**Kick-off: bench solder fume extractor**

Electronics technicians, repair shops and colleges solder at ordinary benches with no extraction, and the smoke rises into their faces. We want a mains solder fume extractor that fixes to the bench edge without drilling and holds its intake beside the work.

What it must do:

- Draw at least 50 m³/h through a clean filter. The filter is the standard carbon foam pad, 130 x 130 x 10 mm, which users already buy. They change it without tools.
- Put the centre of the intake 500 mm in from the bench edge. The intake must face the work from behind or look straight down on it.
- Move anywhere in its travel with one hand, at 5 to 25 N, and stay where it is left.
- Fit bench tops 15 to 60 mm thick.
- Keep the intake under 240 mm wide, so that it doesn't hide the work or crowd a magnifier.
- Weigh under 3 kg with its cord, because people carry it between benches.

It runs on 230 V, 50 Hz from an earthed Continental European socket, for hours at a time, indoors and dry. Fingers must not reach blades or live parts; use the slot distances of ISO 13857. The cord must take a 60 N pull without loading its connections. Plastic round mains parts must be flame retardant.

We expect to sell 20,000 a year. This is a mid-priced tool: it should feel solid, but it competes with simple desk units, so cost matters in every piece.

We make bench lamps and small electrical goods. Assembly is by hand with simple jigs. Each new tool has to pay for itself at this volume, so use standard bought parts where they exist, and use one piece in several places where you can.

# The design

**Where the fan goes**

The first choice is whether the fan sits at the bench edge with a hose to the hood, or in the hood itself. A 50 mm hose carrying 50 m³/h runs at 7 m/s, and it pushes back on whatever holds the hood. A fan in the head needs no hose but adds weight at the far end. I put it in the head and let the arm deal with the weight.

A bought 120 x 38 mm axial fan, 230 V and 23 W, weighs 0.5 kg and suits the 130 mm pad. Its annulus between the 116 mm bore and the 56 mm hub is 8,105 mm². Behind the pad I need a finger guard: 1.5 mm bars at 5.2 mm pitch leave slots of 3.7 mm. That passes 8,105 x 3.7 / 5.2, less 280 for three ties, or about 5,490 mm². The 22 rear louvres, 44 x 6 mm, pass about 5,770. At 50 m³/h the air moves at 2.5 m/s through the tighter of the two.

The hood flares from the pad to about 207 mm wide, with its lower lip reaching furthest forward. The pad lies on a ledge. A clip-in retainer squeezes its edge from 10 to 8.5 mm, which seals it, and a tab pulls the retainer out. Four 4.2 x 50 screws pass through the hood's floor and the fan into posts in the housing, so one set of screws holds all three. The guard's bars stop short of each screw, in gaps of 10 mm for heads of 8.

Switch, fuse and terminals lie in a closed bay under the louvres, away from air and rotor. The fan's flange shuts the windows for its tags. The earth core is the longest and ends on the fan's frame. The housing also carries two rear rails for a deflector or hose adapter.

**Holding about 1.1 kg at arm's length**

With hood, housing and yoke I estimate the head at 1.1 kg, or 11 N. If friction alone held it, the joints would have to resist 11 N, and lifting would take 22 N before any reserve or the arm's own weight. That leaves 3 N under the limit for both. A gooseneck has the same trouble and springs back as well. So springs carry the weight, and friction holds only the remainder.

One long section would put the hood high whenever it comes close. Two sections let it stay low at any distance. With the lower one leaning 45 degrees forward and the upper one level, sections of 245 mm between pivots put the head's tilt axis 563 mm in from the bench edge and about 155 mm above the top, with the intake straight below it when the hood looks down. In the same pose, sections of 200 mm would give only 486.

Each section is a parallelogram of two 13 mm square steel tubes, so the wrist keeps its angle as the arm moves. The tubes also shift lengthwise against each other, and I use that. A 50 mm link pinned to one tube's pivot drives a shoe inside the other, and the shoe works a spring hidden in the tube. The lower spring pushes with 6 to 165 N and the upper pulls with 29 to 113 N. The cord runs inside the two tubes that have no spring.

The brakes are at the three discs. The middle screw of each, through three disc springs, draws the plates onto the flanges of nylon bushes with 720 N. At a friction of 0.3 I estimate 2.7 Nm in the lower section and 3.3 Nm in the upper, still to be tested. The rivets keep 0.2 mm of end play, so that only the screws squeeze. As the bushes wear, the user tightens the screws from outside.

**Wrist and yoke**

The head hangs in a steel yoke, 22 x 2.5 mm, with a rubber washer and a knob at each side. The housing and lid sweep a radius of 82 mm about the tilt axis, and the yoke's shoulders are 97.5 mm up. Its raised middle takes the swivel's nut.

A zinc eye is squeezed between the wrist plates by a four-lobed knob. The clamping force passes through a steel spacer, not through the plastic cover. The eye's stem lets the head roll 90 degrees each way, and a spring pin in a groove stops it and keeps it on. Rolled right over, the head puts about 1.2 Nm on the stem. A wing knob pressing with 1,040 N holds 1,040 x 0.15 x 4.9 mm x 2 = 1.5 Nm.

**Gripping the bench**

The clamp is a die-cast aluminium C; in iron it would weigh over two and a half times as much. Its M8 screw opens it from 10.5 to 66 mm. A force of 35 N on the cross bar gives 2 Nm, and 2 / (0.2 x 8 mm) is about 1.3 kN on the bench. The pad acts 24.5 mm behind the jaw's tip, so it resists about 30 Nm. The whole product's 23 N plus a 25 N hand, 0.58 m beyond the tip, makes 28 Nm, and that overstates the weight: 12 N of it act, on average, at most half as far out, which leaves 24 Nm. When the arm is swung along the bench edge, the clamp tips over the jaw's side, only about 15 mm from the pad's centre, and the screw resists about 19 Nm. That is enough for the weight, at most 15 Nm, but a full 25 N push at full reach starts to lift the jaw's other side. So the jaw must reach 30 mm to each side of the pad's centre: 1.25 kN x 30 mm is 37.5 Nm, against 48 N x 0.65 m, or 31 Nm.

The arm stands on an 11.8 mm steel spigot in a 12 mm socket. The same 48 N at 0.65 m bends it with 31 Nm / 161 mm³ = 193 MPa. Soft C10C yields at little more, so the strength left after forming and welding must be confirmed, or a stronger steel chosen. A small knob pinches it from behind.

**Making 20,000**

- **Mouldings.** Hood, housing and bay lid are flame-retardant ABS; retainer, covers and knobs are plain ABS. They have thin, even walls and draft. The knobs are moulded over standard bolts. Shoes and bushes are glass-filled nylon, and the cord's grommets are TPE.
- **Sheet and tube.** Joint plates are blanked from 2 mm S355. The yoke is stamped and bent, with inside radii of one thickness. The tubes are punched as flat strip, then rolled and seam welded, so slots and windows cost no separate machining.
- **Castings and wire.** The clamp and head link are aluminium, drilled and tapped after casting. Spigot and clamp screw are cold formed.
- **Shared pieces.** One round cover serves four places, one wrist cover both sides, and one bush sixteen places. One shoe takes either spring.

**Order of assembly**

Nuts and fan go into the housing, then the hood, its screws, pad and retainer. Each spring goes on its shoe outside the tube, slides in, and is pinned while slack. Tubes, bushes and plates are laid in a jig and riveted; covers and brake screws follow. Then come yoke, wrist knob and head. The cord is threaded up the arm and wired in the open bay before the lid closes. The clamp is built last and takes the arm. Every unit is tested for earth, insulation, power and drift.

**Check against the brief**

- Airflow of 50 m³/h: to be tested. The passages' 2.5 m/s is under 4 Pa of velocity pressure, but the pad's resistance isn't known and must be set against the fan's curve.
- Standard pad, changed without tools: met, 130 x 130 x 10 mm behind a clip-in retainer.
- Reach of 500 mm: met, 563 mm.
- Facing the work or straight down: met; the head tilts through 199 degrees, with the yoke upright from 15 above level past straight down, once its knobs are slackened.
- Hand force of 5 to 25 N, staying put: **missed in two cases.** Upright and leaning forward I estimate 6 to 19 N. When the lower section leans well back, its spring can't help. The brake alone then holds 1.8 to 2.3 Nm of its 2.7, and 2 to 4 N push it to its stop. With friction under 0.26 near the stop, or 0.2 as drawn, it sinks there until the screws are tightened. A stop must end its swing at upright, so the hood will fold back less. Sideways, the spigot's knob holds about 1.5 Nm, so at full reach some 2.3 N swings the arm. Knob and bolt must grow until they hold 5 N x 0.65 m, or 3.3 Nm, and press through a brass pad, because a bare tip would score the spigot as it turns. Whether that hold lasts is to be tested. Tilt, pitch and roll need their knobs slackened first; whether half-tight knobs hold the head and still let one hand turn it at 5 to 25 N has to be worked out.
- Bench of 15 to 60 mm: met, 10.5 to 66 mm. The grip with the arm swung along the bench edge: too weak for a full push until the jaw is wider, then to be tested.
- Width under 240 mm: met, about 207 mm.
- Mass under 3 kg: met, 2.35 kg and just under 2.5 with the cord.
- Fingers: met. Front slots stay under 4 mm and start 5.5 mm from the fan, where ISO 13857 asks for 2, and the 6 mm louvres are 19 mm from the fan, where it asks for 10. Live parts lie behind a screwed lid.
- Cord pull of 60 N: to be tested; I expect about 1 mm of slip.
- Flame-retardant plastic round mains parts: met by hood, housing and bay lid; the grades of the bought strain relief, switch and fan rotor still have to be confirmed, and the cord's grommets need a flame-retardant TPE.
- 230 V and earthed plug: met by the bought 230 V fan and the cord's CEE 7/7 plug. Running for hours: to be tested.
- Cost: not costed. Pieces, tools and assembly must be priced to show that each tool pays for itself.

There are other weak spots. The spigot is plain, so with its knob slack the arm lifts out, and the clamp can fall when the arm is carried. A pin across the socket must hold it, in a groove near the spigot's foot, where bending is slight. Forced against a stop, a cord tube may yield from about 55 N at a window's corner, so it needs a thicker wall. The clamp body may yield from about 43 N on its bar, little more than the usual 35. Its spine must be deepened until the bar bends first. With the stem pitched over 52 degrees up and rolled 45 or more to one side, the wing knob meets the wrist cover; its wings must be cut down until they clear.

The model that follows has none of these eight changes yet. All hold up its release: three keep the arm or clamp from falling, two make the arm stay where it is left, two spare the tube and the cover, and one makes the grommets flame retardant.

design.py (build123d, millimetres) builds the pieces and their assembly, and ends with product, the parts list, where each made piece names the folder of its shop programs. Its other words: bodies: what moves as one, the first standing still; joins: how the copies of a body hold; joints: a tree, each at 0 in the pose drawn; stops: copies that meet at the end of a range; loops: pins that close a linkage; springs: their two ends; cables: drawn only; order: each copy with the way it comes from, and how far; show: about six seconds of the product at work; stands: false if it is held, hung or bolted down; mounted: what a wall, door or bench holds; yearly: how many are made in a year; spec: the ratings, loads, sizes and flows of such a product; turn: leaves its place by turning. Part 1 of 2:

FILE: design.py
"""Solder fume extractor: a hooded 120 mm mains fan in a yoke, on a spring-balanced arm with a desk clamp."""
from math import asin, atan2, cos, degrees, hypot, radians, sin, sqrt

from build123d import *


SUB, STANDING = Mode.SUBTRACT, (Align.CENTER, Align.CENTER, Align.MIN)

LOWER_ANGLE, UPPER_ANGLE, PITCH, ROLL, SWIVEL, TILT = 66.5, 225.5, 20.5, -4, 10, 26.5

# Head: z runs with the air, y is up, x is the tilt axis
WALL = 2
FUNNEL = [(-30, 144.6, 5), (-36, 157, 13), (-45, 175, 25), (-57, 195, 38), (-72, 206, 46), (-92, 211, 50)]  # z, width, corner
RIM = [(-120, -87), (-65, -79), (0, -66), (60, -60), (120, -59)]  # y, z: the lower lip reaches furthest
COLLAR, COLLAR_R, SEAM_Z = 144, 5, -15.5
FLOOR_Z = SEAM_Z - WALL
PAD, PAD_T, PAD_Z = 130, 10, -21  # standard carbon pad and its seat; the retainer squeezes its edge to 8.5 mm
GRID_PITCH, GRID_BARS, GRID_TIES, GRID_T = 5.2, 22, 29, 1.5  # finger guard behind the pad, with slots under 4 mm (ISO 13857)
GRID_GAP = 10  # the bars stop short of each fan screw, whose head seats on the hood's floor, under the pad
FRAME, FRAME_Z, FRAME_H, FRAME_T, FRAME_WINDOW = 139.8, -35, 5.5, 1.5, 127
BAR_PITCH, CATCH_X, CATCH_W, CATCH_LAP, TAB_W, TAB_L = 34, 27, 8, 0.8, 30, 10.5
CASE, CASE_R, CASE_WALL, BACK_Z, CASE_DRAFT = 135, 4.5, 2.2, 42, 1.5
BOSS_X, BOSS_R = 72, 12
BOSS_WALL, TILT_NUT, RUBBER_D, RUBBER_T = 3.2, 4.7, 16, 1.5
RAIL_X, RAIL_L, RAIL_H = 63.5, 66, 7
LOUVRE_W, LOUVRE_L, LOUVRE_PITCH, LOUVRES, LOUVRE_Y = 6, 44, 8.5, 11, 7
FAN, FAN_T, FAN_HOLES, FAN_BORE, FAN_FLANGE, FAN_HUB = 120, 38, 105, 116, 4, 56  # standard 120 x 38 fan
FAN_BACK = SEAM_Z + FAN_T
# All mains parts lie in a closed bay under the louvres, which is wired from behind once the fan is in
BAY_W, BAY_TOP, BAY_Y, BAY_Z, LID_T, FUSE_L = 88, -42, -53, 47, 2, 16
TERMINALS, EARTH, LID_SCREWS = [(-31, -56), (-37, -56)], (29.5, -56), [(-41.5, -44.5), (41.5, -44.5)]
SWITCH_X, SWITCH_WINDOW = -8, (19.4, 12.9)  # window of a standard 19 x 13 rocker in a 2 mm panel
CORD_X, CORD_D = 28, 5.8  # H03VV-F 3G0.75
PANEL_HOLE = (12.7, 11.6)  # standard double-D hole of the strain relief
PLUG_AT, PLUG_ANGLE = (168, 185), -43
KNOB_D, KNOB_H, KNOB_GRIP = 31, 16, 7  # grip: from the bearing face to the bolt's head

# Yoke and head link
STRAP_W, STRAP_T, STRAP_R, YOKE_H, HAT_W, HAT_H, LEG_END = 22, 2.5, 2.5, 114, 42, 14, 11
STUD_HOLE, TILT_HOLE = 8.4, 5.5
YOKE_W = 2 * (BOSS_X + RUBBER_T + STRAP_T)
STUD_X, DOME_D, DOME_TOP, DOME_FOOT, SLEEVE_D, SLEEVE_X = 43, 31, 12, 8.5, 16, 12
STEM_D, STEM_L, STEM_CORE, STUD_GRIP, STUD_PLAIN = 10, 27, 4, 11.5, 13
# A pin in a half-round groove keeps the stem in the sleeve and ends its roll; a knob beside it locks the roll
GROOVE_X, GROOVE_D, KEEPER_D, KEEPER_L, ROLL_LOCK_X, ROLL_BOSS, ROLL_BOSS_W = 23.5, 6.6, 3, 8, 18, 11, 9.5
WING_L, WING_H, WING_T, WING_RISE = 26, 14, 3.4, 7.5  # the roll knob's wings
STAR_R, STAR_TIP, STAR_T, STAR_H, STAR_GRIP = 25, 8, 10, 19, 12.5
WRIST_SPACER, WRIST_WASHER = (6.2, 9, 6.5), (6.4, 14, 1.2)  # they take the wrist knob's force past the cover

# Arm: places are (x, z); pivots lie under the covers
ARM, TUBE, TUBE_WALL, TUBE_R, PLATE_T = 245, 13, 1, 1.5, 2
EAR_W, EAR_ROOT = 9, 2  # a tube's sides run on past its pivots as ears
RIVET_D, RIVET_HOLE, BUSH_HOLE, BUSH_L, BUSH_FLANGE, BUSH_RING = 4, 4.2, 6, 2.5, 1, 8.6
# Each disc's middle screw is its brake. Through three disc springs, pressed 1.1 of 1.65 mm, it draws the plates onto the bushes' rings with 720 N.
# At a friction of 0.3 the lower section holds 2.7 Nm and the upper 3.3; 0.2 mm of wear takes 14% of that, and the screw gives a third more
SEAT_WASHER, DISC_SPRINGS = (5.3, 15, 1.2), (5.2, 15, 2.65)
GAP = TUBE + 2 * BUSH_FLANGE
CHEEK = GAP / 2 + PLATE_T
DISC_R, WRIST_R, NOSE, NOSE_R, COVER_H, COVER_WALL, COVER_SEAT = 31.5, 27.5, 46, 11.5, 6.4, 1.5, 2
NUT_POCKET = 5.4
BASE = Vector(-27, 187.5)
BASE_PIVOT, ELBOW_IN, ELBOW_OUT, WRIST_PIVOT = Vector(-23.5, 0), Vector(-5, -21), Vector(-12.5, -8.5), Vector(9.5, -14)
LOWER_SPAN, UPPER_SPAN = Vector(26, 18), Vector(-2, 29)  # from the spring tube's pivot to the guide tube's
ELBOW = BASE + BASE_PIVOT + Vector(ARM, 0).rotate(Axis.Z, LOWER_ANGLE) - ELBOW_IN
WRIST = ELBOW + ELBOW_OUT + Vector(ARM, 0).rotate(Axis.Z, UPPER_ANGLE) - WRIST_PIVOT
SLOT_W, SPRING_SLOT, GUIDE_SLOT = 3, 76, 44  # slots that the pull link runs in
OUTER_SLOT, OUTER_HOLE = (13, 47), (57, 2.5)  # on the spring tube's outer face, from the elbow: from, to; place, diameter
ANCHOR_X, ANCHOR_D, ANCHOR_L = ARM - 7, 4, 14  # the pin across a spring tube that takes its spring's force
ANCHOR_HOLE = ANCHOR_D + 0.05  # the coat closes it to the 4 H12 that an ISO 8752 spring pin takes
GUIDE_X, GUIDE_L, GUIDE_W, GUIDE_H, GUIDE_HOLE, GUIDE_WALL = 14.5, 26, 11, 3, (21, 7.9), 0.85
LINK, LINK_W, LINK_T, LINK_EYE, PIN_D, PIN_HOLE = 50, 6, 1.5, 9.8, 5, 5.2
SHOE, SHOE_NOSE, SHOE_BACK, SHOE_EYE, SHOE_HOLE, SPRING_SEAT = 10.5, 5.5, 8, 11.5, 5.1, (5.3, 10, 1)
# The lower spring pushes with 6 to 165 N and the upper pulls with 29 to 113 N. They leave 1.2 Nm at most to the brakes,
# until the lower section leans back: 1.8 Nm as drawn, 2.3 Nm just off its stop
LOWER_D, LOWER_WIRE, LOWER_FREE, LOWER_COILS = 10.2, 1.8, 210, 66
# The upper is wound just open, without initial tension; its ends are coned down to eyes of 2 wires' radius, which bear 1030 MPa, half the wire's strength
UPPER_D, UPPER_WIRE, UPPER_FREE, UPPER_COILS = 10.6, 1.7, 138, 72

# Clamp: the spigot's axis is x = 0
SOCKET_D, SOCKET_Z, SPIGOT_D, SPIGOT_NECK, SPIGOT_TOP = 12, 74, 11.8, 153, 198
FACE_X, BACK_X, TOP_Z, BENCH_Z, JAW_X, JAW_T = -12, 4, 122, 108.5, -68, 7.5
FOOT_Z, FOOT_T, FOOT_BACK, KNEE_Z, TOP_W, FOOT_W, CLAMP_DRAFT = 25, 12.5, -4.5, 73, 39, 27, 3.5
RING_D, RING_H, LOCK_Z, WALL_HOLES_Z, WALL_HOLES, WINDOW = 20, 1.5, 113, 102.5, 24, (40, 68)
SPINE = [(0, KNEE_Z + 1, 9.2, 8.8), (0.3, 66, 10, 5), (0.5, 42, 10, 4.2), (-7, 30, 4, 3.5)]  # x, z, half depth, half width
BACK_WEB = 8
SCREW_X, SCREW_D, SCREW_L, SCREW_PLAIN, SCREW_BLANK, TIP_D = -43.5, 8, 79, 11, 7.2, 4.5
BAR_Z, BAR_D, BAR_L, BAR_SHORT, BAR_HEAD, BAR_HOLE = 5, 4, 75, 10, (5.2, 1.4), 4.2  # 35 N on its end bend the drawn wire with 350 MPa, of 450
DISH_D, DISH_H, DISH_T, DISH_HOLE = 27.5, 3, 2, 4.8
LOCK_D, LOCK_H, LOCK_GRIP, LOCK_BOLT, LOCK_BOSS = 15.5, 8.5, 3.5, 14, 12.5
LOCK_HUB = LOCK_D - 2


def square(z, width, corner):
    """A rounded square section at height z."""
    with BuildSketch(Plane.XY.offset(z)) as section:
        RectangleRounded(width, width, corner)
    return section.sketch.face()


def drop(big, small):
    """Adds the wrist's drop-shaped outline to the open sketch."""
    lean = degrees(atan2(sqrt(NOSE**2 - (big - small) ** 2), small - big))
    a, b = (Vector(r, 0).rotate(Axis.Z, lean) for r in (big, small))
    with BuildLine() as outline:
        Line(a, b - (NOSE, 0))
        ThreePointArc(b - (NOSE, 0), (-NOSE - small, 0), (b.X - NOSE, -b.Y))
        Line((b.X - NOSE, -b.Y), (a.X, -a.Y))
        ThreePointArc((a.X, -a.Y), (big, 0), a)
    add(Face(outline.wire()))


def drilled(d, z, length):
    """Takes a blind hole with its drill's point out of the open part."""
    rod(d, z, length, SUB)
    with Locations(Pos(0, 0, z + length) * Rot(0 if length > 0 else 180)):
        Cone(d / 2, 0, 0.3 * d, align=STANDING, mode=SUB)


def rod(d, z, length, mode=Mode.ADD, taper=0):
    """Adds a round boss or hole from height z to the open part, at each of the open locations."""
    ends = (d / 2, d / 2 - abs(length) * sin(radians(taper)))[:: 1 if length > 0 else -1]
    with Locations((0, 0, z + length / 2)):
        Cone(*ends, abs(length), mode=mode) if taper else Cylinder(d / 2, abs(length), mode=mode)


def hexagon(flats, z, length, mode=Mode.ADD, taper=0):
    with BuildSketch(Plane.XY.offset(z)) as section:
        RegularPolygon(flats / 2, 6, major_radius=False)
    extrude(section.sketch, length, taper=taper, mode=mode)


def funnel(depth):
    """The hood's flare, as a solid whose skin lies so far under the outside."""
    sections = []
    for before, (z, width, corner), after in zip(FUNNEL[:1] + FUNNEL, FUNNEL, FUNNEL[1:] + FUNNEL[-1:]):
        flare = atan2((after[1] - before[1]) / 2, before[0] - after[0])
        sections.append(square(z - depth * sin(flare), width - 2 * depth * cos(flare), corner - depth * cos(flare)))
    return Solid.make_loft([s.outer_wire() for s in sections])


def before_rim(shift=0):
    """The room in front of the hood's curved rim."""
    with BuildPart() as room:
        with BuildSketch(Plane.YZ):
            with BuildLine():
                edge = Spline([(y, z + shift) for y, z in RIM])
                Polyline(edge @ 1, (RIM[-1][0], -120), (RIM[0][0], -120), edge @ 0)
            make_face()
        extrude(amount=130, both=True)
    return room.part


def catch_windows():
    """Windows behind the hood's four catches."""
    with BuildPart() as windows:
        with BuildSketch(Plane.XY.offset(FRAME_Z - 0.1)):
            with GridLocations(2 * CATCH_X, FRAME - 1, 2, 2):
                Rectangle(CATCH_W + 0.6, 2.2)
        extrude(amount=SEAM_Z - FRAME_Z + 1, taper=-0.6)
    return windows.part


def make_hood():
    throat_z = FUNNEL[0][0]
    with BuildPart() as hood:
        add(funnel(0))
        loft([square(SEAM_Z, COLLAR, COLLAR_R), square(*FUNNEL[0])])
        add(funnel(WALL), mode=SUB)
        extrude(square(FLOOR_Z, COLLAR - 2 * WALL, COLLAR_R - WALL), throat_z - FLOOR_Z - 5, taper=-1, mode=SUB)
        add(before_rim(), mode=SUB)
        # Lip that centres the housing
        extrude(square(SEAM_Z, CASE - 2 * CASE_WALL - 0.6, 2.5), 2.5)
        extrude(square(SEAM_Z, CASE - 2 * CASE_WALL - 3.6, 1), 2.5, mode=SUB)
        # Tongues that keep the tilt nuts in their channels
        with BuildSketch(Plane.XY.offset(SEAM_Z)), GridLocations(2 * (BOSS_X - BOSS_WALL) - TILT_NUT - 1, 0, 2, 1):
            Rectangle(3.4, 1.6)
        extrude(amount=-SEAM_Z - 5, taper=1)
        rod(FAN_BORE, SEAM_Z, -WALL, SUB)
        # The pad lies in a rim, on a ledge and the grid
        for inner, top in ((PAD - 3, PAD_Z), (PAD, FRAME_Z + FRAME_H)):
            with BuildSketch(Plane.XY.offset(FLOOR_Z)):
                RectangleRounded(PAD + 3, PAD + 3, 3.5)
                RectangleRounded(inner, inner, 2, mode=SUB)
            extrude(amount=top - FLOOR_Z, taper=0.6)
        with BuildSketch(Plane.XY.offset(SEAM_Z)):
            with GridLocations(0, GRID_PITCH, 1, GRID_BARS):
                Rectangle(PAD - 2, GRID_T)
            with GridLocations(GRID_TIES, 0, 3, 1):
                Rectangle(GRID_T, PAD - 2)
            with GridLocations(FAN_HOLES, FAN_HOLES, 2, 2):
                Rectangle(GRID_GAP, GRID_GAP, mode=SUB)
        extrude(amount=PAD_Z - SEAM_Z, taper=1)
        with GridLocations(FAN_HOLES, FAN_HOLES, 2, 2):
            rod(4.5, SEAM_Z, -WALL, SUB)
        # Four catches with lead-ins hold the retainer
        lip = FRAME / 2 - CATCH_LAP
        with BuildSketch(Plane.YZ) as catch:
            Polygon((lip, FRAME_Z - 0.1), (lip, FRAME_Z - 0.7), (lip + 2.5, FRAME_Z - 4.2), (lip + 3, FRAME_Z - 4.2), (lip + 3.1, throat_z - 1.5), (lip + 1.2, throat_z - 1.5), (lip + 1.2, FRAME_Z - 0.1), align=None)
            mirror(about=Plane.YZ)
        for x in (-CATCH_X, CATCH_X):
            extrude(Pos(x) * catch.sketch, CATCH_W / 2, both=True)
        add(catch_windows(), mode=SUB)
    return hood.part


def pull_tab():
    """The retainer's three-cornered loop leans down along the hood's lip."""
    y = FRAME_T - FRAME / 2
    with BuildPart() as tab:
        with BuildSketch(Plane.YZ.shift_origin((0, y, FRAME_Z))):
            Polygon((0, 1.8), (-TAB_L, 1.8 - TAB_L), (-TAB_L, -0.4 - TAB_L), (0, -0.4), align=None)
        extrude(amount=TAB_W / 2, both=True)
        with BuildSketch(Plane.XY.offset(FRAME_Z)), Locations((0, y)):
            Polygon((-TAB_W / 2, 0), (-1, -TAB_L), (1, -TAB_L), (TAB_W / 2, 0), (TAB_W / 2 - 4, 0), (0, 2.5 - TAB_L), (4 - TAB_W / 2, 0), align=None)
        extrude(amount=2 * TAB_L, both=True, mode=Mode.INTERSECT)
    return tab.part


def make_retainer():
    with BuildPart() as retainer:
        extrude(square(FRAME_Z + FRAME_H, FRAME, 3), -FRAME_H, taper=0.6)
        extrude(square(FRAME_Z + FRAME_H - FRAME_T, FRAME - 2 * FRAME_T - 0.3, 1.5), -FRAME_H, taper=-1, mode=SUB)
        extrude(square(FRAME_Z + FRAME_H, FRAME_WINDOW, 2), -FRAME_T, mode=SUB)
        with BuildSketch(Plane.XY.offset(FRAME_Z + FRAME_H)):
            with GridLocations(0, BAR_PITCH, 1, 4):
                Rectangle(FRAME - FRAME_T, FRAME_T)
        extrude(amount=1.5 - FRAME_H, taper=1)
        with BuildSketch(Plane.XY.offset(FRAME_Z + FRAME_H - FRAME_T)):
            with GridLocations(2 * CATCH_X + 6, FRAME - 4.5, 2, 2):
                Rectangle(CATCH_W + 4, 2.5)
        extrude(amount=FRAME_T - FRAME_H, taper=1)
        add(pull_tab())
    return retainer.part


def make_filter_pad():
    with BuildPart() as pad:
        extrude(square(0, PAD, 2), PAD_T)
    return pad.part


def case_side(z):
    """Half the housing's width at z."""
    return CASE / 2 - (z - SEAM_Z) * sin(radians(CASE_DRAFT))


LID_Z = BAY_Z + LID_T
SWITCH, CORD = Pos(SWITCH_X, BAY_Y, LID_Z), Pos(CORD_X, BAY_Y, LID_Z)


def double_d(play=0):
    d, flats = PANEL_HOLE
    with BuildSketch() as hole:
        Circle((d - play) / 2)
        Rectangle(d, flats - play, mode=Mode.INTERSECT)
    return hole.sketch


def boss_outline(r):
    with BuildSketch() as outline:
        Circle(r)
        Polygon((-r - 0.3, SEAM_Z), (r + 0.3, SEAM_Z), (r, 0), (-r, 0), align=None)
    return outline.sketch


def bay(z, wall=0):
    """The wiring bay's mouth at height z, grown by a wall; its lower wall is the housing's."""
    low = WALL - 0.2 - case_side(BAY_Z)
    with BuildSketch(Plane.XY.offset(z)) as mouth, Locations((0, (BAY_TOP + low) / 2)):
        RectangleRounded(BAY_W + 2 * wall, BAY_TOP - low + 2 * wall, 1 + wall)
    return mouth.sketch.face()


def rail_grooves():
    """The rails' grooves are 123.4 wide and 5.2 high: shut at the foot, and open at the top, with a lead-in and a detent."""
    inner, outer, end = RAIL_X - 5.2, RAIL_X - 1.8, RAIL_L / 2
    with BuildPart() as grooves:
        with BuildSketch(Plane.XY.offset(BACK_Z - CASE_WALL)):
            Polygon((inner, 2 - end), (outer, 2 - end), (outer, end - 7), (outer - 0.4, end - 5.5), (outer + 0.8, end + 1), (inner, end + 1), align=None)
            mirror(about=Plane.YZ)
        extrude(amount=CASE_WALL + RAIL_H - 1.8, taper=1)
    return grooves.part


def make_housing():
    inner_z = BACK_Z - CASE_WALL
    with BuildPart() as housing:
        extrude(square(SEAM_Z, CASE, CASE_R), BACK_Z - SEAM_Z, taper=CASE_DRAFT)
        fillet(housing.edges().group_by(Axis.Z)[-1], 2.5)
        extrude(square(SEAM_Z, CASE - 2 * CASE_WALL, CASE_R - CASE_WALL), inner_z - SEAM_Z, taper=CASE_DRAFT, mode=SUB)
        # Pivot bosses, each with a channel for an M5 nut behind two ribs
        with BuildPart(mode=Mode.PRIVATE) as boss:
            with BuildSketch(Plane.YZ.offset(case_side(0) - 1)):
                add(boss_outline(BOSS_R))
            extrude(amount=BOSS_X - case_side(0) + 1)
            with BuildSketch(Plane.XY.offset(inner_z)):
                with Locations((CASE / 2 - 3.6, 0)), GridLocations(0, 8.6, 1, 2):
                    Rectangle(4.2, 3)
            extrude(amount=SEAM_Z + 3 - inner_z, taper=0.6)
        with BuildPart(mode=Mode.PRIVATE) as pockets:
            with BuildSketch(Plane.YZ.offset(BOSS_X - BOSS_WALL)):
                add(boss_outline(BOSS_R - CASE_WALL))
                Polygon((4.3, SEAM_Z), (5.5, SEAM_Z), (5.8, BOSS_R), (4, BOSS_R), align=None, mode=SUB)
                Polygon((-5.5, SEAM_Z), (-4.3, SEAM_Z), (-4, BOSS_R), (-5.8, BOSS_R), align=None, mode=SUB)
                Polygon((-0.7, 4.7), (0.7, 4.7), (0.8, BOSS_R), (-0.8, BOSS_R), align=None, mode=SUB)
            extrude(amount=-TILT_NUT - 0.6)
            with Locations(Plane.YZ):
                rod(TILT_HOLE, BOSS_X, -BOSS_WALL, taper=1)
        with PolarLocations(0, 2):
            add(boss)
            add(pockets, mode=SUB)
        # Fan posts
        with GridLocations(FAN_HOLES, FAN_HOLES, 2, 2):
            rod(8.4, FAN_BACK, inner_z - FAN_BACK, taper=-1)
            rod(3.4, FAN_BACK, inner_z - FAN_BACK - 2, SUB, 0.5)
        # Rails for a deflector or hose adapter
        with BuildSketch(Plane.XY.offset(BACK_Z - 1)):
            with GridLocations(2 * RAIL_X - 4.5, 0, 2, 1):
                Rectangle(4.5, RAIL_L)
        extrude(amount=RAIL_H + 1, taper=1)
        add(rail_grooves(), mode=SUB)
        with BuildSketch(Plane.XY.offset(inner_z)), Locations((0, LOUVRE_Y)), GridLocations(LOUVRE_L + 2.5, LOUVRE_PITCH, 2, LOUVRES):
            RectangleRounded(LOUVRE_L, LOUVRE_W, 1.5)
        extrude(amount=CASE_WALL, mode=SUB)
        with BuildSketch(Plane.XY.offset(inner_z)), Locations((0, LOUVRE_Y)):  # ribs behind the louvres
            with GridLocations(0, LOUVRE_PITCH, 1, LOUVRES - 1):
                Rectangle(2 * LOUVRE_L + 12, 1.5)
            Rectangle(1.5, LOUVRES * LOUVRE_PITCH + 6)
        extrude(amount=-2.8, taper=1)
        # The wiring bay's floor lies on the fan, whose flange shuts the windows for its tags and its earth screw
        floor = FAN_BACK + WALL
        extrude(bay(FAN_BACK, WALL - 0.4), inner_z - FAN_BACK, taper=-0.6)
        extrude(bay(inner_z, WALL - 0.2), BAY_Z - inner_z, taper=0.6)
        extrude(bay(BAY_Z), floor - BAY_Z, taper=0.6, mode=SUB)
        with Locations(*LID_SCREWS):
            rod(6, BAY_Z, floor - BAY_Z, taper=-0.6)
            rod(2.4, BAY_Z, floor + 1 - BAY_Z, SUB, 0.5)
        with BuildSketch(Plane.XY.offset(FAN_BACK)):
            with Locations(*TERMINALS):
                RectangleRounded(7, 7, 0.5)
            with Locations(Vector(EARTH) + (4, 0)):
                SlotCenterToCenter(8, 10)
        extrude(amount=WALL, mode=SUB)
    return housing.part


def make_bay_lid():
    """Carries the switch and the cord; two ribs stiffen it and centre it in the bay."""
    with BuildPart() as lid:
        extrude(bay(BAY_Z, WALL - 0.3), LID_T)
        with BuildSketch(Plane.XY.offset(BAY_Z)), Locations((0, BAY_Y)), GridLocations(0, 20.2, 1, 2):
            Rectangle(BAY_W - 13, 1.3)
        extrude(amount=-4, taper=1)
        with BuildSketch(Plane.XY.offset(BAY_Z)):
            with Locations((SWITCH_X, BAY_Y)):
                Rectangle(*SWITCH_WINDOW)
            with Locations((CORD_X, BAY_Y)):
                add(double_d())
            with Locations(*LID_SCREWS):
                Circle(1.6)
        extrude(amount=LID_T, mode=SUB)
    return lid.part


BOLT_HEADS = {4: (7, 2.8), 5: (8, 3.5), 6: (10, 4), 8: (13, 5.3)}  # ISO 4017: across flats, height

def bolt_room(d, grip, z=0):
    """Takes the bolt that a piece is moulded over out of the open part."""
    rod(d, z, grip, SUB)
    hexagon(BOLT_HEADS[d][0], z + grip, BOLT_HEADS[d][1], SUB)


def make_tilt_knob():
    r = KNOB_D / 2
    with BuildPart() as knob:
        with BuildSketch(Plane.XZ):
            with BuildLine():
                Polyline((0, KNOB_H - 2), (0, 0), (6.5, 0), (6.8, KNOB_H - 3.6), (r - 2.3, KNOB_H - 2.8), (r - 1.8, 1), (r + 0.3, 1), (r - 0.3, KNOB_H - 1.2))
                RadiusArc((r - 0.3, KNOB_H - 1.2), (r - 1.5, KNOB_H), -1.3)
                Polyline((r - 1.5, KNOB_H), (r - 2.8, KNOB_H), (r - 3.2, KNOB_H - 0.8))
                TangentArc((0, KNOB_H - 2), (r - 3.2, KNOB_H - 0.8), tangent=(1, 0))
            make_face()
        revolve(axis=Axis.Z)
        with PolarLocations(r - 0.1, 40):
            rod(1.6, 1, KNOB_H - 3.5, taper=1.5)
        bolt_room(5, KNOB_GRIP)
    return knob.part


def make_lock_knob():
    with BuildPart() as knob:
        rod(LOCK_HUB, 0, LOCK_H, taper=1.5)
        fillet(knob.edges().sort_by(Axis.Z)[-1], 1)
        with PolarLocations(LOCK_D / 2 - 1.2, 12):
            rod(2.4, 0, LOCK_H - 1.2, taper=1.5)
        bolt_room(4, LOCK_GRIP)
    return knob.part


def make_roll_knob():
    """A wing knob; its wings rise from the hub, and so pass over the wrist's cover and the yoke."""
    with BuildPart() as knob:
        with BuildSketch():
            SlotOverall(WING_L, WING_T)
        extrude(amount=WING_H, taper=1)
        with BuildSketch(Plane.XZ) as side:
            Polygon((0, 0), (LOCK_HUB / 2, 0), (WING_L / 2, WING_RISE), (WING_L / 2, WING_H), (0, WING_H), align=None)
            fillet(side.vertices().sort_by_distance((0, 0))[-1], 4)
        revolve(axis=Axis.Z, mode=Mode.INTERSECT)
        rod(LOCK_HUB, 0, LOCK_H, taper=1.5)
        bolt_room(4, LOCK_GRIP)
    return knob.part


def star(z, inset):
    """The four-lobed outline of the wrist knob at height z, so far inside its edge."""
    tip, half = STAR_R - inset, STAR_TIP / 2 - inset
    with BuildSketch(Plane.XY.offset(z)) as outline:
        Rectangle(2 * tip, 2 * half)
        Rectangle(2 * half, 2 * tip)
        fillet(outline.vertices().sort_by_distance((0, 0))[:4], 16 + inset)
        fillet(outline.vertices().sort_by_distance((0, 0))[-8:], 1)
    return outline.sketch.face()


def make_wrist_knob():
    with BuildPart() as knob:
        loft([star(STAR_H - STAR_T, 0), star(STAR_H, 0.25)])
        loft([star(STAR_H - STAR_T, WALL), star(STAR_H - WALL - 0.3, WALL + 0.2)], mode=SUB)
        rod(14.4, 0, STAR_H - 1, taper=-0.6)
        with Locations((0, 0, STAR_H)):
            Torus(8.3, 0.5, mode=SUB)
        bolt_room(6, STAR_GRIP)
    return knob.part


def make_friction_washer():
    with BuildPart() as washer:
        rod(RUBBER_D, 0, RUBBER_T)
        rod(TILT_HOLE, 0, RUBBER_T, SUB)
    return washer.part


def make_yoke():
    """The tilt axis is y, the stud stands on z."""
    leg, hat, top = (YOKE_W - STRAP_T) / 2, HAT_W / 2, YOKE_H - STRAP_T / 2
    half = [(hat, top), (hat, top - HAT_H), (leg, top - HAT_H), (leg, -LEG_END)]
    with BuildPart() as yoke:
        with BuildSketch(Plane.YZ):
            with BuildLine():
                FilletPolyline([(-y, z) for y, z in half[::-1]] + half, radius=STRAP_R + STRAP_T / 2)
            trace(line_width=STRAP_T)
        extrude(amount=STRAP_W / 2, both=True)
        fillet(yoke.edges().filter_by(Axis.Y).group_by(Axis.Z)[0], STRAP_W / 2 - 1)
        rod(STUD_HOLE, YOKE_H, -STRAP_T, SUB)
        with Locations(Plane.XZ):
            Cylinder(TILT_HOLE / 2, YOKE_W, mode=SUB)
    return yoke.part


def make_head_link(machined=True):
    """Cast over the stud, which stands on z; the sleeve points along x."""
    r, mouth = DOME_D / 2, STUD_X - SLEEVE_X
    with BuildPart() as link:
        with BuildSketch(Plane.XZ):
            with BuildLine():
                Polyline((0, DOME_TOP), (0, -DOME_FOOT), (r - 2.5, -DOME_FOOT))
                Spline((r - 2.5, -DOME_FOOT), (r - 0.4, 0), tangents=((1, 1.2), (0.05, 1)))
                Line((r - 0.4, 0), (r, 0))
                Spline((r, 0), (r - 3.5, DOME_TOP - 4), (0, DOME_TOP), tangents=((-0.05, 1), (-1, 0)))
            make_face()
        revolve(axis=Axis.Z)
        with Locations(Plane.YZ):
            rod(SLEEVE_D, 0, mouth)
        with BuildSketch(Plane.XZ.offset(-4)), Locations((STUD_X - (GROOVE_X + ROLL_LOCK_X) / 2, 0)):  # boss of pin and roll knob
            SlotCenterToCenter(GROOVE_X - ROLL_LOCK_X, ROLL_BOSS_W)
        extrude(amount=4 - ROLL_BOSS, taper=3)
        if machined:
            for x, d in ((GROOVE_X, KEEPER_D), (ROLL_LOCK_X, 4)):
                with Locations(Pos(STUD_X - x) * Rot(-90)):
                    rod(d, 0, ROLL_BOSS, SUB)
        with BuildSketch(Plane.XY.offset(-DOME_FOOT)):
            Circle(r - 4.3)
            Circle(7, mode=SUB)
        extrude(amount=10, taper=3.5, mode=SUB)
        bolt_room(8, STUD_GRIP, -DOME_FOOT)
        with Locations(Plane.YZ):
            if machined:
                drilled(STEM_D, mouth, SLEEVE_X - STEM_L - 0.5)
            else:
                rod(STEM_D - 0.6, mouth, SLEEVE_X - STEM_L, SUB, 2.5)
    return link.part


def make_wrist_eye():
    """The eye lies between the wrist plates; its stem turns in the head link."""
    with BuildPart() as eye:
        for way in (1, -1):
            rod(2 * NOSE_R - 1, 0, way * GAP / 2, taper=1.5)
        with Locations(Plane.ZY):
            rod(STEM_D - 0.2, 8, STEM_L - 8)
        with BuildSketch(Plane.ZY.offset(GROOVE_X)):  # the groove leaves a rib on the near side, which stops the pin
            Circle(STEM_D)
            Circle(GROOVE_D / 2, mode=SUB)
            Rectangle(STEM_D, GROOVE_D, align=(Align.MIN, Align.CENTER), mode=SUB)
            with Locations((STEM_D, 0)):
                Rectangle(2 * STEM_D - KEEPER_D, 2 * STEM_D, mode=SUB)
        extrude(amount=KEEPER_D / 2 + 0.15, both=True, mode=SUB)
        with Locations(Plane.ZY):
            rod(STEM_CORE, STEM_L, 8.5 - STEM_L, SUB, 1)
        for way in (1, -1):
            rod(11.5, way * GAP / 2, way * (2 - GAP / 2), SUB, 3)
        fillet([e for e in eye.edges() if abs(abs(e.center().Z) - 2) < 0.01 and e.length > 25], 1)
        rod(6.4, -2, 4, SUB)
    return eye.part


def make_tube(link_side, slot):
    """An arm tube along x, from its elbow pivot, with the pull link's slot."""
    with BuildPart() as tube:
        with BuildSketch(Plane.YZ.offset(-TUBE / 2)):
            RectangleRounded(TUBE, TUBE, TUBE_R)
            RectangleRounded(TUBE - 2 * TUBE_WALL, TUBE - 2 * TUBE_WALL, TUBE_R - TUBE_WALL, mode=SUB)
        extrude(amount=ARM + TUBE)
        with BuildSketch(Plane.XZ):
            with Locations((ARM / 2, 0)):
                Rectangle(ARM + 2 * EAR_ROOT, 2 * TUBE)
                RectangleRounded(ARM + TUBE, EAR_W, EAR_W / 2 - 0.5)
            with Locations((0, 0), (ARM, 0)):
                Circle(BUSH_HOLE / 2, mode=SUB)
        extrude(amount=TUBE, both=True, mode=Mode.INTERSECT)
        with BuildSketch():
            SlotOverall(2 * slot, SLOT_W)
        extrude(amount=link_side * TUBE, mode=SUB)
    return tube.part


def make_spring_tube():
    with BuildPart() as tube:
        add(make_tube(-1, SPRING_SLOT))
        with BuildSketch():
            with Locations((sum(OUTER_SLOT) / 2, 0)):
                SlotOverall(OUTER_SLOT[1] - OUTER_SLOT[0], SLOT_W)
            with Locations((OUTER_HOLE[0], 0)):
                Circle(OUTER_HOLE[1] / 2)
        extrude(amount=TUBE, mode=SUB)
        with Locations((ANCHOR_X, 0)):
            Cylinder(ANCHOR_HOLE / 2, TUBE, mode=SUB)
    return tube.part


def make_guide_tube():
    with BuildPart() as tube:
        add(make_tube(1, GUIDE_SLOT))
        with BuildSketch(), Locations((GUIDE_X, 0), (ARM - GUIDE_X, 0)):
            RectangleRounded(*GUIDE_HOLE, 1.5)
        extrude(amount=-TUBE, mode=SUB)
    return tube.part


def make_cable_guide():
    """A grommet with an opening of 19.3 x 6.2 at its narrowest, for the 5.8 mm cord."""
    length, width = GUIDE_HOLE
    with BuildPart() as guide:
        with BuildSketch():
            RectangleRounded(GUIDE_L, GUIDE_W, 1.5)
        extrude(amount=GUIDE_H, taper=5)
        with BuildSketch():  # neck and barb
            RectangleRounded(length - 0.1, width - 0.1, 1.5)
        extrude(amount=-TUBE_WALL - 0.1)
        with BuildSketch(Plane.XY.offset(-TUBE_WALL - 0.1)):
            RectangleRounded(length + 0.7, width + 0.7, 1.9)
        extrude(amount=-0.9, taper=25)
        with BuildSketch(Plane.XY.offset(-TUBE_WALL - 1)):
            RectangleRounded(length - 2 * GUIDE_WALL, width - 2 * GUIDE_WALL, 0.7)
        extrude(amount=GUIDE_H + TUBE_WALL + 1, taper=-2, mode=SUB)
    return guide.part


def make_pivot_bush():
    """A push fit in a tube's side, shut in by the plate. It runs on the rivet; its flange has a ring on each face, and brakes alike on plate or tube."""
    with BuildPart() as bush:
        rod(TUBE, 0, BUSH_FLANGE)
        chamfer(bush.edges().sort_by(Axis.Z)[-1], 0.3)
        for z, way in ((0, 1), (BUSH_FLANGE, -1)):
            rod(BUSH_RING, z, way * 0.1, SUB)
        rod(BUSH_HOLE, 0.1, -BUSH_L)
        chamfer(bush.edges().sort_by(Axis.Z)[0], 0.3)
        rod(RIVET_HOLE, BUSH_FLANGE, -BUSH_FLANGE - BUSH_L, SUB)
    return bush.part


def make_pull_link():
    with BuildPart() as link:
        with BuildSketch() as outline:
            Circle(LINK_EYE / 2)
            with Locations((LINK / 2, 0)):
                Rectangle(LINK, LINK_W)
            with Locations((LINK, 0)):
                Circle(LINK_EYE / 2)
            fillet([v for v in outline.vertices() if abs(abs(v.Y) - LINK_W / 2) < 0.01], 3)
            Circle(RIVET_HOLE / 2, mode=SUB)
            with Locations((LINK, 0)):
                Circle(PIN_HOLE / 2, mode=SUB)
        extrude(amount=LINK_T)
    return link.part


def make_spring_shoe():
    """Slides in the spring tube: the link is pinned in its fork, and a spring sits on its back or hooks into its lug."""
    with BuildPart() as shoe:
        with BuildSketch():
            with Locations(((SHOE_BACK - SHOE_NOSE) / 2, 0)):
                RectangleRounded(SHOE_BACK + SHOE_NOSE, SHOE, 0.8)
            Rectangle(LINK_EYE + 1.4, 2.6, mode=SUB)
        extrude(amount=SHOE / 2, both=True, taper=0.6)
        with BuildSketch():
            with Locations((SHOE_BACK + 2.5, 0)):
                SlotOverall(11, 6)
            with Locations((SHOE_EYE, 0)):
                Circle(1.25, mode=SUB)
        extrude(amount=1.5, both=True)
        with Locations(Plane.XZ):
            Cylinder(SHOE_HOLE / 2, SHOE, mode=SUB)
    return shoe.part


def plate(outline, pivots):
    with BuildPart() as cheek:
        with BuildSketch():
            add(outline)
            with Locations(*pivots):
                Circle(RIVET_HOLE / 2, mode=SUB)
            Circle(2.75, mode=SUB)
        extrude(amount=PLATE_T)
    return cheek.part


BASE_PIVOTS = [BASE_PIVOT, BASE_PIVOT + LOWER_SPAN]
ELBOW_PIVOTS = [ELBOW_IN, ELBOW_IN + LOWER_SPAN, ELBOW_OUT, ELBOW_OUT + UPPER_SPAN]
WRIST_PIVOTS = [WRIST_PIVOT, WRIST_PIVOT + UPPER_SPAN]


def make_base_plate():
    with BuildSketch() as outline:
        Circle(DISC_R - 1)
        with Locations((-BASE.X - 7, -12)):
            RectangleRounded(18, 38, 4)
        fillet([v for v in outline.vertices() if abs(hypot(v.X, v.Y) - DISC_R + 1) < 0.01 and v.Y < -1], 3)
    return plate(outline.sketch, BASE_PIVOTS)


def make_elbow_plate():
    with BuildSketch() as outline:
        Circle(DISC_R - 1)
        with Locations(ELBOW_IN * 0.7):
            Circle(19.5)
        with Locations(ELBOW_PIVOTS[3]):
            Circle(8)
        fillet([v for v in outline.vertices() if abs(hypot(v.X, v.Y) - DISC_R + 1) < 0.01 and v.Y], 5)
    return plate(outline.sketch, ELBOW_PIVOTS)


def make_wrist_plate():
    with BuildSketch() as outline:
        drop(WRIST_R - 0.5, NOSE_R - 0.5)
        with Locations((-NOSE, 0)):
            Circle(3.2, mode=SUB)
    return plate(outline.sketch, WRIST_PIVOTS)


def screw_well():
    """Adds the sunk seat of the middle screw to the open cover."""
    rod(SEAT_WASHER[1] + 3.4, 0, COVER_H - 1.2, taper=-2)
    rod(SEAT_WASHER[1] + 0.4, COVER_SEAT, COVER_H, SUB, -6)
    rod(5.5, 0, COVER_SEAT, SUB)


def make_round_cover():
    with BuildPart() as cover:
        with BuildSketch(Plane.XZ):
            with BuildLine():
                Line((DISC_R, 0), (DISC_R - 0.1, 1.5))
                RadiusArc((DISC_R - 0.1, 1.5), (DISC_R - 1, 2.6), -1.3)
                TangentArc((7, COVER_H), (DISC_R - 1, 2.6), tangent=(1, 0))
                Line((7, COVER_H), (7, COVER_H - COVER_WALL))
                TangentArc((7, COVER_H - COVER_WALL), (DISC_R - COVER_WALL - 0.1, 1.6), tangent=(1, 0))
                Polyline((DISC_R - COVER_WALL - 0.1, 1.6), (DISC_R - COVER_WALL, 0), (DISC_R, 0))
            make_face()
        revolve(axis=Axis.Z)
        screw_well()
    return cover.part


def make_wrist_cover():
    crown = [(0, 0, 0), (2.2, 1.2, 0.4), (4.4, 6, 1), (5.7, 11.5, 1.7), (COVER_H, 18, 2.5)]  # z, inset at the disc, at the nose
    with BuildPart() as cover:
        for depth, mode in ((0, Mode.ADD), (COVER_WALL, SUB)):
            for z, big, small in crown:
                with BuildSketch(Plane.XY.offset(z * (1 - depth / COVER_H))):
                    drop(WRIST_R - big - depth * (1.2 - z / COVER_H), NOSE_R - small - depth)
            loft(mode=mode)
        screw_well()
        with Locations((-NOSE, 0)):  # holds the wrist knob's spacer; on the far side it traps the M6 nut against the plate
            rod(14.6, 0, COVER_H - 1, taper=-2)
            rod(WRIST_SPACER[1] + 0.2, 0, COVER_H, SUB)
        with BuildSketch(), Locations((-NOSE, 0)):
            RegularPolygon(5.2, 6, major_radius=False)
        extrude(amount=NUT_POCKET, taper=0.6, mode=SUB)
    return cover.part


SPIGOT = [(0, SOCKET_Z - 1.2), (SPIGOT_D / 2 - 2, SOCKET_Z - 1.2), (SPIGOT_D / 2, SOCKET_Z), (SPIGOT_D / 2, SPIGOT_NECK - 2.5), (GAP / 2, SPIGOT_NECK),
          (GAP / 2, SPIGOT_TOP - 1), (GAP / 2 - 1, SPIGOT_TOP), (0, SPIGOT_TOP)]  # r, z; its end stands in the socket's cone


def make_spigot():
    with BuildPart() as spigot:
        with BuildSketch(Plane.XZ):
            Polygon(*SPIGOT, align=None)
        revolve(axis=Axis.Z)
    return spigot.part


def jaw_hollows():
    """The top jaw is cored from the back; the cores pass the socket's bore in two windows, under its closed top ring."""
    with BuildPart() as hollows:
        for x, inner, outer, low, high in ((LOCK_BOSS + 1, 3.5, 16, 2.2, 11), (-42, 4.3, 13, 3.3, 7.8)):
            with BuildSketch(Plane.YZ.offset(x)), Locations(((inner + outer) / 2, BENCH_Z + (low + high) / 2)):
                RectangleRounded(outer - inner, high - low, 1.2)
        loft()
        mirror(about=Plane.XZ)
    return hollows.part


def socket_core():
    """The socket as cast, before it is drilled."""
    with BuildPart() as core:
        rod(SOCKET_D - 0.5, TOP_Z + RING_H, SOCKET_Z - TOP_Z - RING_H, taper=1)
        rod(7, SOCKET_Z, -3.8, taper=5)
    return core.part


def make_clamp_body(machined=True):
    foot_x, foot_top = SCREW_X - 10, FOOT_Z + FOOT_T
    with BuildPart() as body:
        with BuildSketch(Plane.XZ) as side:
            Polygon((BACK_X, TOP_Z + 0.5), (FACE_X, TOP_Z), (JAW_X, BENCH_Z + JAW_T), (JAW_X, BENCH_Z + 1), (FACE_X, BENCH_Z), (FACE_X, foot_top + 1),
                    (foot_x, foot_top - 1), (foot_x, FOOT_Z + 0.4), (FOOT_BACK, FOOT_Z - 0.1), (BACK_X, KNEE_Z), align=None)
            for corner, r in (((FACE_X, foot_top), 7), ((FACE_X, BENCH_Z), 1), ((FOOT_BACK, FOOT_Z), 10), ((BACK_X, KNEE_Z), 120)):
                fillet(side.vertices().sort_by_distance(corner)[0], r)
        extrude(amount=TOP_W, both=True)
        with BuildSketch(Plane.YZ.offset(BACK_X)):
            Polygon((-TOP_W / 2, TOP_Z + 9), (-FOOT_W / 2, FOOT_Z - 9), (FOOT_W / 2, FOOT_Z - 9), (TOP_W / 2, TOP_Z + 9), align=None)
        extrude(amount=JAW_X - BACK_X - 1, dir=(1, 0, 0), taper=CLAMP_DRAFT, mode=Mode.INTERSECT)
        for x, r in ((JAW_X, 4), (foot_x, 8)):
            fillet([e for e in body.edges() if abs(e.center().X - x) < 0.01 and abs(e.center().Y) > 5], r)
        rod(RING_D, TOP_Z - 3, RING_H + 3, taper=1.5)
        # The socket's tube runs out into a spine; it is cored out on each side
        rod(RING_D - 1, KNEE_Z, TOP_Z - KNEE_Z)
        loft([Pos(x, 0, z) * Face(Wire.make_ellipse(a, b)) for x, z, a, b in SPINE], ruled=True)
        with BuildSketch(Plane.YZ.offset(BACK_X)) as grooves:
            Polygon((7.4, foot_top - 2), (11.6, foot_top - 2), (15.5, BENCH_Z), (9.6, BENCH_Z), (9.6, KNEE_Z), align=None)
            fillet(grooves.vertices(), 1.5)
            mirror(about=Plane.YZ)
        extrude(amount=FACE_X + BACK_WEB - BACK_X, dir=(1, 0, 0), taper=3, mode=SUB)
        with BuildSketch(Plane.XY.offset(FOOT_Z - 1)), Locations(((SCREW_X + FACE_X) / 2 + 5.5, 0)), GridLocations(0, 9.5, 1, 2):
            RectangleRounded(28, 6.5, 1.5)
        extrude(amount=FOOT_T - 2.5, taper=3.5, mode=SUB)
        with BuildPart(mode=SUB):
            with BuildSketch(Plane.YZ.offset(FACE_X - 7)) as window:
                Polygon((-7.5, WINDOW[1]), (-5.5, WINDOW[0]), (5.5, WINDOW[0]), (7.5, WINDOW[1]), align=None)
                fillet(window.vertices(), 1.5)
            extrude(amount=21, dir=(1, 0, 0), taper=3)
            split(bisect_by=Plane((FOOT_BACK, 0, WINDOW[0]), z_dir=(-1, 0, 0.18)))
        with Locations(Plane.YZ.shift_origin((0, 0, WALL_HOLES_Z))), GridLocations(WALL_HOLES, 0, 2, 1):
            rod(3.5, FACE_X, 4, SUB, 3)
        with Locations(Plane.YZ.shift_origin((0, 0, LOCK_Z))):
            rod(8.2, 7, LOCK_BOSS - 7, taper=1)
            if machined:
                rod(4, 0, LOCK_BOSS, SUB)
        add([jaw_hollows(), socket_core()], mode=SUB)
        if machined:
            drilled(SOCKET_D, TOP_Z + RING_H, SOCKET_Z - TOP_Z - RING_H)
        with Locations((SCREW_X, 0)):
            rod(SCREW_D, FOOT_Z - 1, FOOT_T + 3, SUB) if machined else rod(6.2, FOOT_Z - 1, FOOT_T - 2, SUB, 3)
    return body.part


def make_clamp_screw(peened=True):
    """M8; its tip is peened over the pad."""
    top = SCREW_L + DISH_T + 0.3
    with BuildPart() as screw:
        rod(SCREW_BLANK, 0, SCREW_PLAIN)
        rod(SCREW_D, SCREW_PLAIN, SCREW_L - SCREW_PLAIN)
        chamfer(screw.edges().sort_by(Axis.Z)[0], 0.5)
        rod(TIP_D, SCREW_L, top - SCREW_L)
        rod(1.5 * TIP_D, top, 1) if peened else rod(TIP_D, top, 1.5**2)
        with Locations(Plane.YZ.shift_origin((0, 0, BAR_Z))):
            Cylinder(BAR_HOLE / 2, SCREW_D, mode=SUB)
    return screw.part


def dish(inner, outer):
    """The clamp pad's dished sheet between two radii."""
    with BuildPart() as sheet:
        with BuildSketch(Plane.XZ.shift_origin((0, 0, DISH_T / 2))):
            with BuildLine():
                FilletPolyline((inner, 0), (5.5, 0), (10.5, DISH_H), (outer, DISH_H), radius=3.5)
            trace(line_width=DISH_T)
        revolve(axis=Axis.Z)
    return sheet.part


def make_clamp_pad():
    return dish(DISH_HOLE / 2, DISH_D / 2)


def make_cross_bar(upset=True):
    """Its second head is upset once it is through the screw."""
    d, h = BAR_HEAD
    with BuildPart() as bar:
        rod(d, 0, h)
        rod(BAR_D, h, BAR_L - 2 * h)
        rod(d, BAR_L - h, h) if upset else rod(BAR_D, BAR_L - h, h * (d / BAR_D) ** 2)
    return bar.part


def make_lower_spring():
    return make_washer(LOWER_D - 2 * LOWER_WIRE, LOWER_D, LOWER_SPRING)


def make_upper_spring():
    """An extension spring's envelope, with the hole of its far eye."""
    with BuildPart() as spring:
        add(make_washer(UPPER_D - 2 * UPPER_WIRE, UPPER_D, UPPER_SPRING))
        with Locations(Plane.YZ.shift_origin((0, 0, UPPER_SPRING - 2 * UPPER_WIRE))):
            Cylinder(1.5 * UPPER_WIRE, UPPER_D + 1, mode=SUB)
    return spring.part


# Bought parts
def make_washer(bore, d, t):
    with BuildPart() as washer:
        rod(d, 0, t)
        rod(bore, 0, t, SUB)
    return washer.part


def make_nut(d, flats, h, collar=0):
    with BuildPart() as nut:
        hexagon(flats, 0, h)
        if collar:
            rod(0.94 * flats, h, collar, taper=20)
        rod(d, 0, h + collar, SUB)
    return nut.part


def make_bolt(d, length):
    with BuildPart() as bolt:
        hexagon(BOLT_HEADS[d][0], 0, BOLT_HEADS[d][1])
        rod(d, 0, -length)
    return bolt.part


def make_pan_screw(d, length, head, h):
    with BuildPart() as screw:
        rod(head, 0, h)
        fillet(screw.edges().sort_by(Axis.Z)[-1], 0.55 * h)
        rod(d, 0, -length)
        with Locations((0, 0, h)), PolarLocations(0, 2, angular_range=180):
            Box(d, d / 5, h, mode=SUB)
    return screw.part


def make_pin(d, length):
    with BuildPart() as pin:
        rod(d, 0, length)
    return pin.part


def make_rivet():
    with BuildPart() as rivet:
        with BuildSketch(Plane.XZ):
            with BuildLine():
                Polyline((0, 2.4), (0, -CHEEK), (RIVET_D / 2, -CHEEK), (RIVET_D / 2, 0), (3.5, 0))
                TangentArc((0, 2.4), (3.5, 0), tangent=(1, 0))
            make_face()
        revolve(axis=Axis.Z)
        mirror(about=Plane.XY.offset(-CHEEK))
    return rivet.part

def make_fan_frame():
    with BuildPart() as frame:
        for z in (0, FAN_T - FAN_FLANGE):
            extrude(square(z, FAN, 5), FAN_FLANGE)
        rod(FAN - 1, 0, FAN_T)
        rod(FAN_BORE, 0, FAN_T, SUB)
        rod(FAN_HUB, FAN_T, -FAN_FLANGE)
        rod(16, FAN_T, -30)
        with Locations((0, 0, FAN_T - 1.5)), PolarLocations(0, 2, 45, 180):
            Box(FAN_BORE + 2, 5, 3)
        with GridLocations(FAN_HOLES, FAN_HOLES, 2, 2):
            rod(9, 0, FAN_T)
            rod(4.4, 0, FAN_T, SUB)
        with Locations(EARTH):
            rod(4, FAN_T, -FAN_FLANGE, SUB)
        with Locations(*TERMINALS), Locations((0, 0, FAN_T)):
            Box(6, 6, 3, align=STANDING)
            Box(2.8, 0.5, 9, align=STANDING)
    return frame.part


def make_fan_rotor():
    with BuildPart() as rotor:
        rod(FAN_HUB, 2, FAN_T - FAN_FLANGE - 3)
        with PolarLocations(FAN_BORE / 2 - 16, 7), Locations(Pos(0, 0, 17) * Rot(-40)):
            Box(42, 38, 1.5)
        rod(FAN_BORE - 2.5, 0, FAN_T, Mode.INTERSECT)
        rod(16.1, 7.9, FAN_T, SUB)
    return rotor.part


def make_switch():
    with BuildPart() as switch:
        with Locations((0, 0, -5.5)):
            Box(19, 12.7, 11)
        with Locations((0, 0, 1)):
            Box(21, 15, 2)
        with BuildSketch(Plane.XZ):
            Polygon((-8.3, 2), (8.3, 2), (8.3, 5), (-8.3, 3), align=None)
        extrude(amount=5, both=True)
        with Locations((0, 0, -14)), GridLocations(7, 0, 2, 1):
            Box(0.8, 4.8, 6.2)
    return switch.part


def make_strain_relief():
    with BuildPart() as relief:
        rod(14.5, 0, 4)
        extrude(double_d(0.1), -LID_T)
        extrude(Pos(0, 0, -LID_T) * double_d(-0.8), -4, taper=15)
        rod(CORD_D, 4, -12, SUB)
    return relief.part


def make_fuse():
    """A sleeved cartridge along z; one lead is bent to lie along the switch's tag."""
    with BuildPart() as fuse:
        rod(0.8, 0.4, FUSE_L - 0.4)
        with Locations(Plane.YZ.shift_origin((0, 0, 0.4))):
            rod(0.8, 0.5, -4.5)
        rod(4, 3, FUSE_L - 6)
    return fuse.part


def make_earth_tag():
    with BuildPart() as tag:
        with BuildSketch():
            Circle(4)
            with Locations((7, 0)):
                Rectangle(10, 4)
            Circle(2.15, mode=SUB)
        extrude(amount=0.8)
    return tag.part


def make_plug():
    """CEE 7/7, along z."""
    with BuildPart() as plug:
        rod(36, 0, 18)
        rod(30, 18, 22, taper=20)
        rod(11, 40, 18, taper=3)
        with GridLocations(19, 0, 2, 1):
            rod(4.8, 0, -19)
    return plug.part


def at(point, angle=0):
    """A place in the arm's plane, with x along that angle."""
    return Pos(point.X, 0, point.Y) * Rot(0, -angle)


def section(pivot, span, angle):
    """Places of one arm section's spring tube, guide tube, link and shoe, from the elbow outward, and the shoe's distance from the elbow."""
    along, across, _ = span.rotate(Axis.Z, -angle)
    run, side = sqrt(LINK**2 - across**2), Rot(180 if across > 0 else 0)
    tube = at(pivot, angle) * side
    return tube, at(pivot + span, angle) * side, at(pivot + span, angle + degrees(atan2(-across, run))), tube * Pos(along + run), along + run


def near(y):
    """On the near side of the arm, so far from its plane, with z outward."""
    return Pos(0, -y) * Rot(90)


def far(y):
    return Pos(0, y) * Rot(-90)


LOWER_TUBE, LOWER_GUIDE, LOWER_LINK, LOWER_SHOE, LOWER_RUN = section(ELBOW + ELBOW_IN, LOWER_SPAN, LOWER_ANGLE + 180)
UPPER_TUBE, UPPER_GUIDE, UPPER_LINK, UPPER_SHOE, UPPER_RUN = section(ELBOW + ELBOW_OUT, UPPER_SPAN, UPPER_ANGLE)
SEAT_X, HOOK_X = ANCHOR_X - ANCHOR_D / 2 - SPRING_SEAT[2], ANCHOR_X + (ANCHOR_D + UPPER_WIRE) / 2
LOWER_SPRING, UPPER_SPRING = SEAT_X - LOWER_RUN - SHOE_BACK, HOOK_X - UPPER_RUN - SHOE_EYE
TUBES, DISCS = [LOWER_TUBE, LOWER_GUIDE, UPPER_TUBE, UPPER_GUIDE], [at(BASE), at(ELBOW), at(WRIST)]
RIVETS = [at(disc + p) for disc, group in ((BASE, BASE_PIVOTS), (ELBOW, ELBOW_PIVOTS), (WRIST, WRIST_PIVOTS)) for p in group]
WASHER_Y = CHEEK + COVER_SEAT + SEAT_WASHER[2]
STAR_Y = CHEEK + WRIST_SPACER[2] + WRIST_WASHER[2]
KNUCKLE = at(WRIST) * Pos(-NOSE)
STEM = KNUCKLE * Rot(0, PITCH)
HEAD_LINK = STEM * Rot(ROLL) * Pos(-STUD_X)
STUD_WASHER = 1.6
YOKE = HEAD_LINK * Rot(0, 0, SWIVEL) * Pos(0, 0, -DOME_FOOT - STUD_WASHER - YOKE_H)
HEAD = YOKE * Rot(0, -TILT) * Plane.YZ.location
SIDES = [HEAD * Rot(0, way * 90) for way in (-1, 1)]
LOCKS = [Pos(SPIGOT_D / 2 + LOCK_BOLT, 0, LOCK_Z) * Rot(0, 90), HEAD_LINK * Pos(STUD_X - ROLL_LOCK_X) * far(STEM_D / 2 - 0.1 + LOCK_BOLT)]
FUSE = SWITCH * Pos(3.9, 0, -16) * Rot(0, 90)
PLUG = Pos(*PLUG_AT, 18) * Rot(0, 0, PLUG_ANGLE) * Rot(90)

if __name__ == "__main__":
    base_plate, elbow_plate, wrist_plate = make_base_plate(), make_elbow_plate(), make_wrist_plate()
    round_cover, wrist_cover, cable_guide = make_round_cover(), make_wrist_cover(), make_cable_guide()
    spring_tube, guide_tube, pull_link, shoe = make_spring_tube(), make_guide_tube(), make_pull_link(), make_spring_shoe()
    tilt_knob, friction_washer, tilt_bolt, tilt_nut = make_tilt_knob(), make_friction_washer(), make_bolt(5, 20), make_nut(5, 8, TILT_NUT)
    rivet, bush, shoe_pin, anchor_pin = make_rivet(), make_pivot_bush(), make_pin(PIN_D, 10), make_washer(2.4, ANCHOR_D, ANCHOR_L)
    joint_screw, joint_nut, seat_washer, disc_springs = make_pan_screw(5, 35, 9.5, 3.7), make_nut(5, 8, 4.7, 1.5), make_washer(*SEAT_WASHER), make_washer(*DISC_SPRINGS)
    lock_knob, lock_bolt, fan_screw, lid_screw = make_lock_knob(), make_bolt(4, LOCK_BOLT), make_pan_screw(4.2, 50, 8, 3.4), make_pan_screw(2.9, 13, 5.5, 2.4)
    stud_washer = make_washer(8.4, 16, STUD_WASHER)
    assembly = Compound(children=[
        make_clamp_body(),  # Clamp body
        Pos(SCREW_X) * make_clamp_screw(),  # Clamp screw
        Pos(SCREW_X, 0, SCREW_L) * make_clamp_pad(),  # Clamp pad
        Pos(SCREW_X + BAR_SHORT, 0, BAR_Z) * Rot(0, -90) * make_cross_bar(),  # Cross bar
        LOCKS[0] * Pos(0, 0, -LOCK_GRIP) * lock_knob,  # Lock knob
        LOCKS[1] * Pos(0, 0, -LOCK_GRIP) * make_roll_knob(),  # Roll knob
        *[place * lock_bolt for place in LOCKS],  # Lock bolt
        make_spigot(),  # Spigot
        *[at(BASE) * near(y) * base_plate for y in (GAP / 2, -CHEEK)],  # Base plate
        *[at(ELBOW) * near(y) * elbow_plate for y in (GAP / 2, -CHEEK)],  # Elbow plate
        *[at(WRIST) * near(y) * wrist_plate for y in (GAP / 2, -CHEEK)],  # Wrist plate
        *[at(disc) * side(CHEEK) * round_cover for disc in (BASE, ELBOW) for side in (near, far)],  # Round cover
        *[at(WRIST) * side(CHEEK) * wrist_cover for side in (near, far)],  # Wrist cover
        *[disc * side(CHEEK + COVER_SEAT) * seat_washer for disc in DISCS for side in (near, far)],  # Seat washer
        *[disc * near(WASHER_Y) * joint_screw for disc in DISCS],  # Joint screw
        *[disc * far(WASHER_Y) * disc_springs for disc in DISCS],  # Disc spring
        *[disc * far(WASHER_Y + DISC_SPRINGS[2]) * joint_nut for disc in DISCS],  # Joint nut
        *[pivot * near(CHEEK) * rivet for pivot in RIVETS],  # Rivet
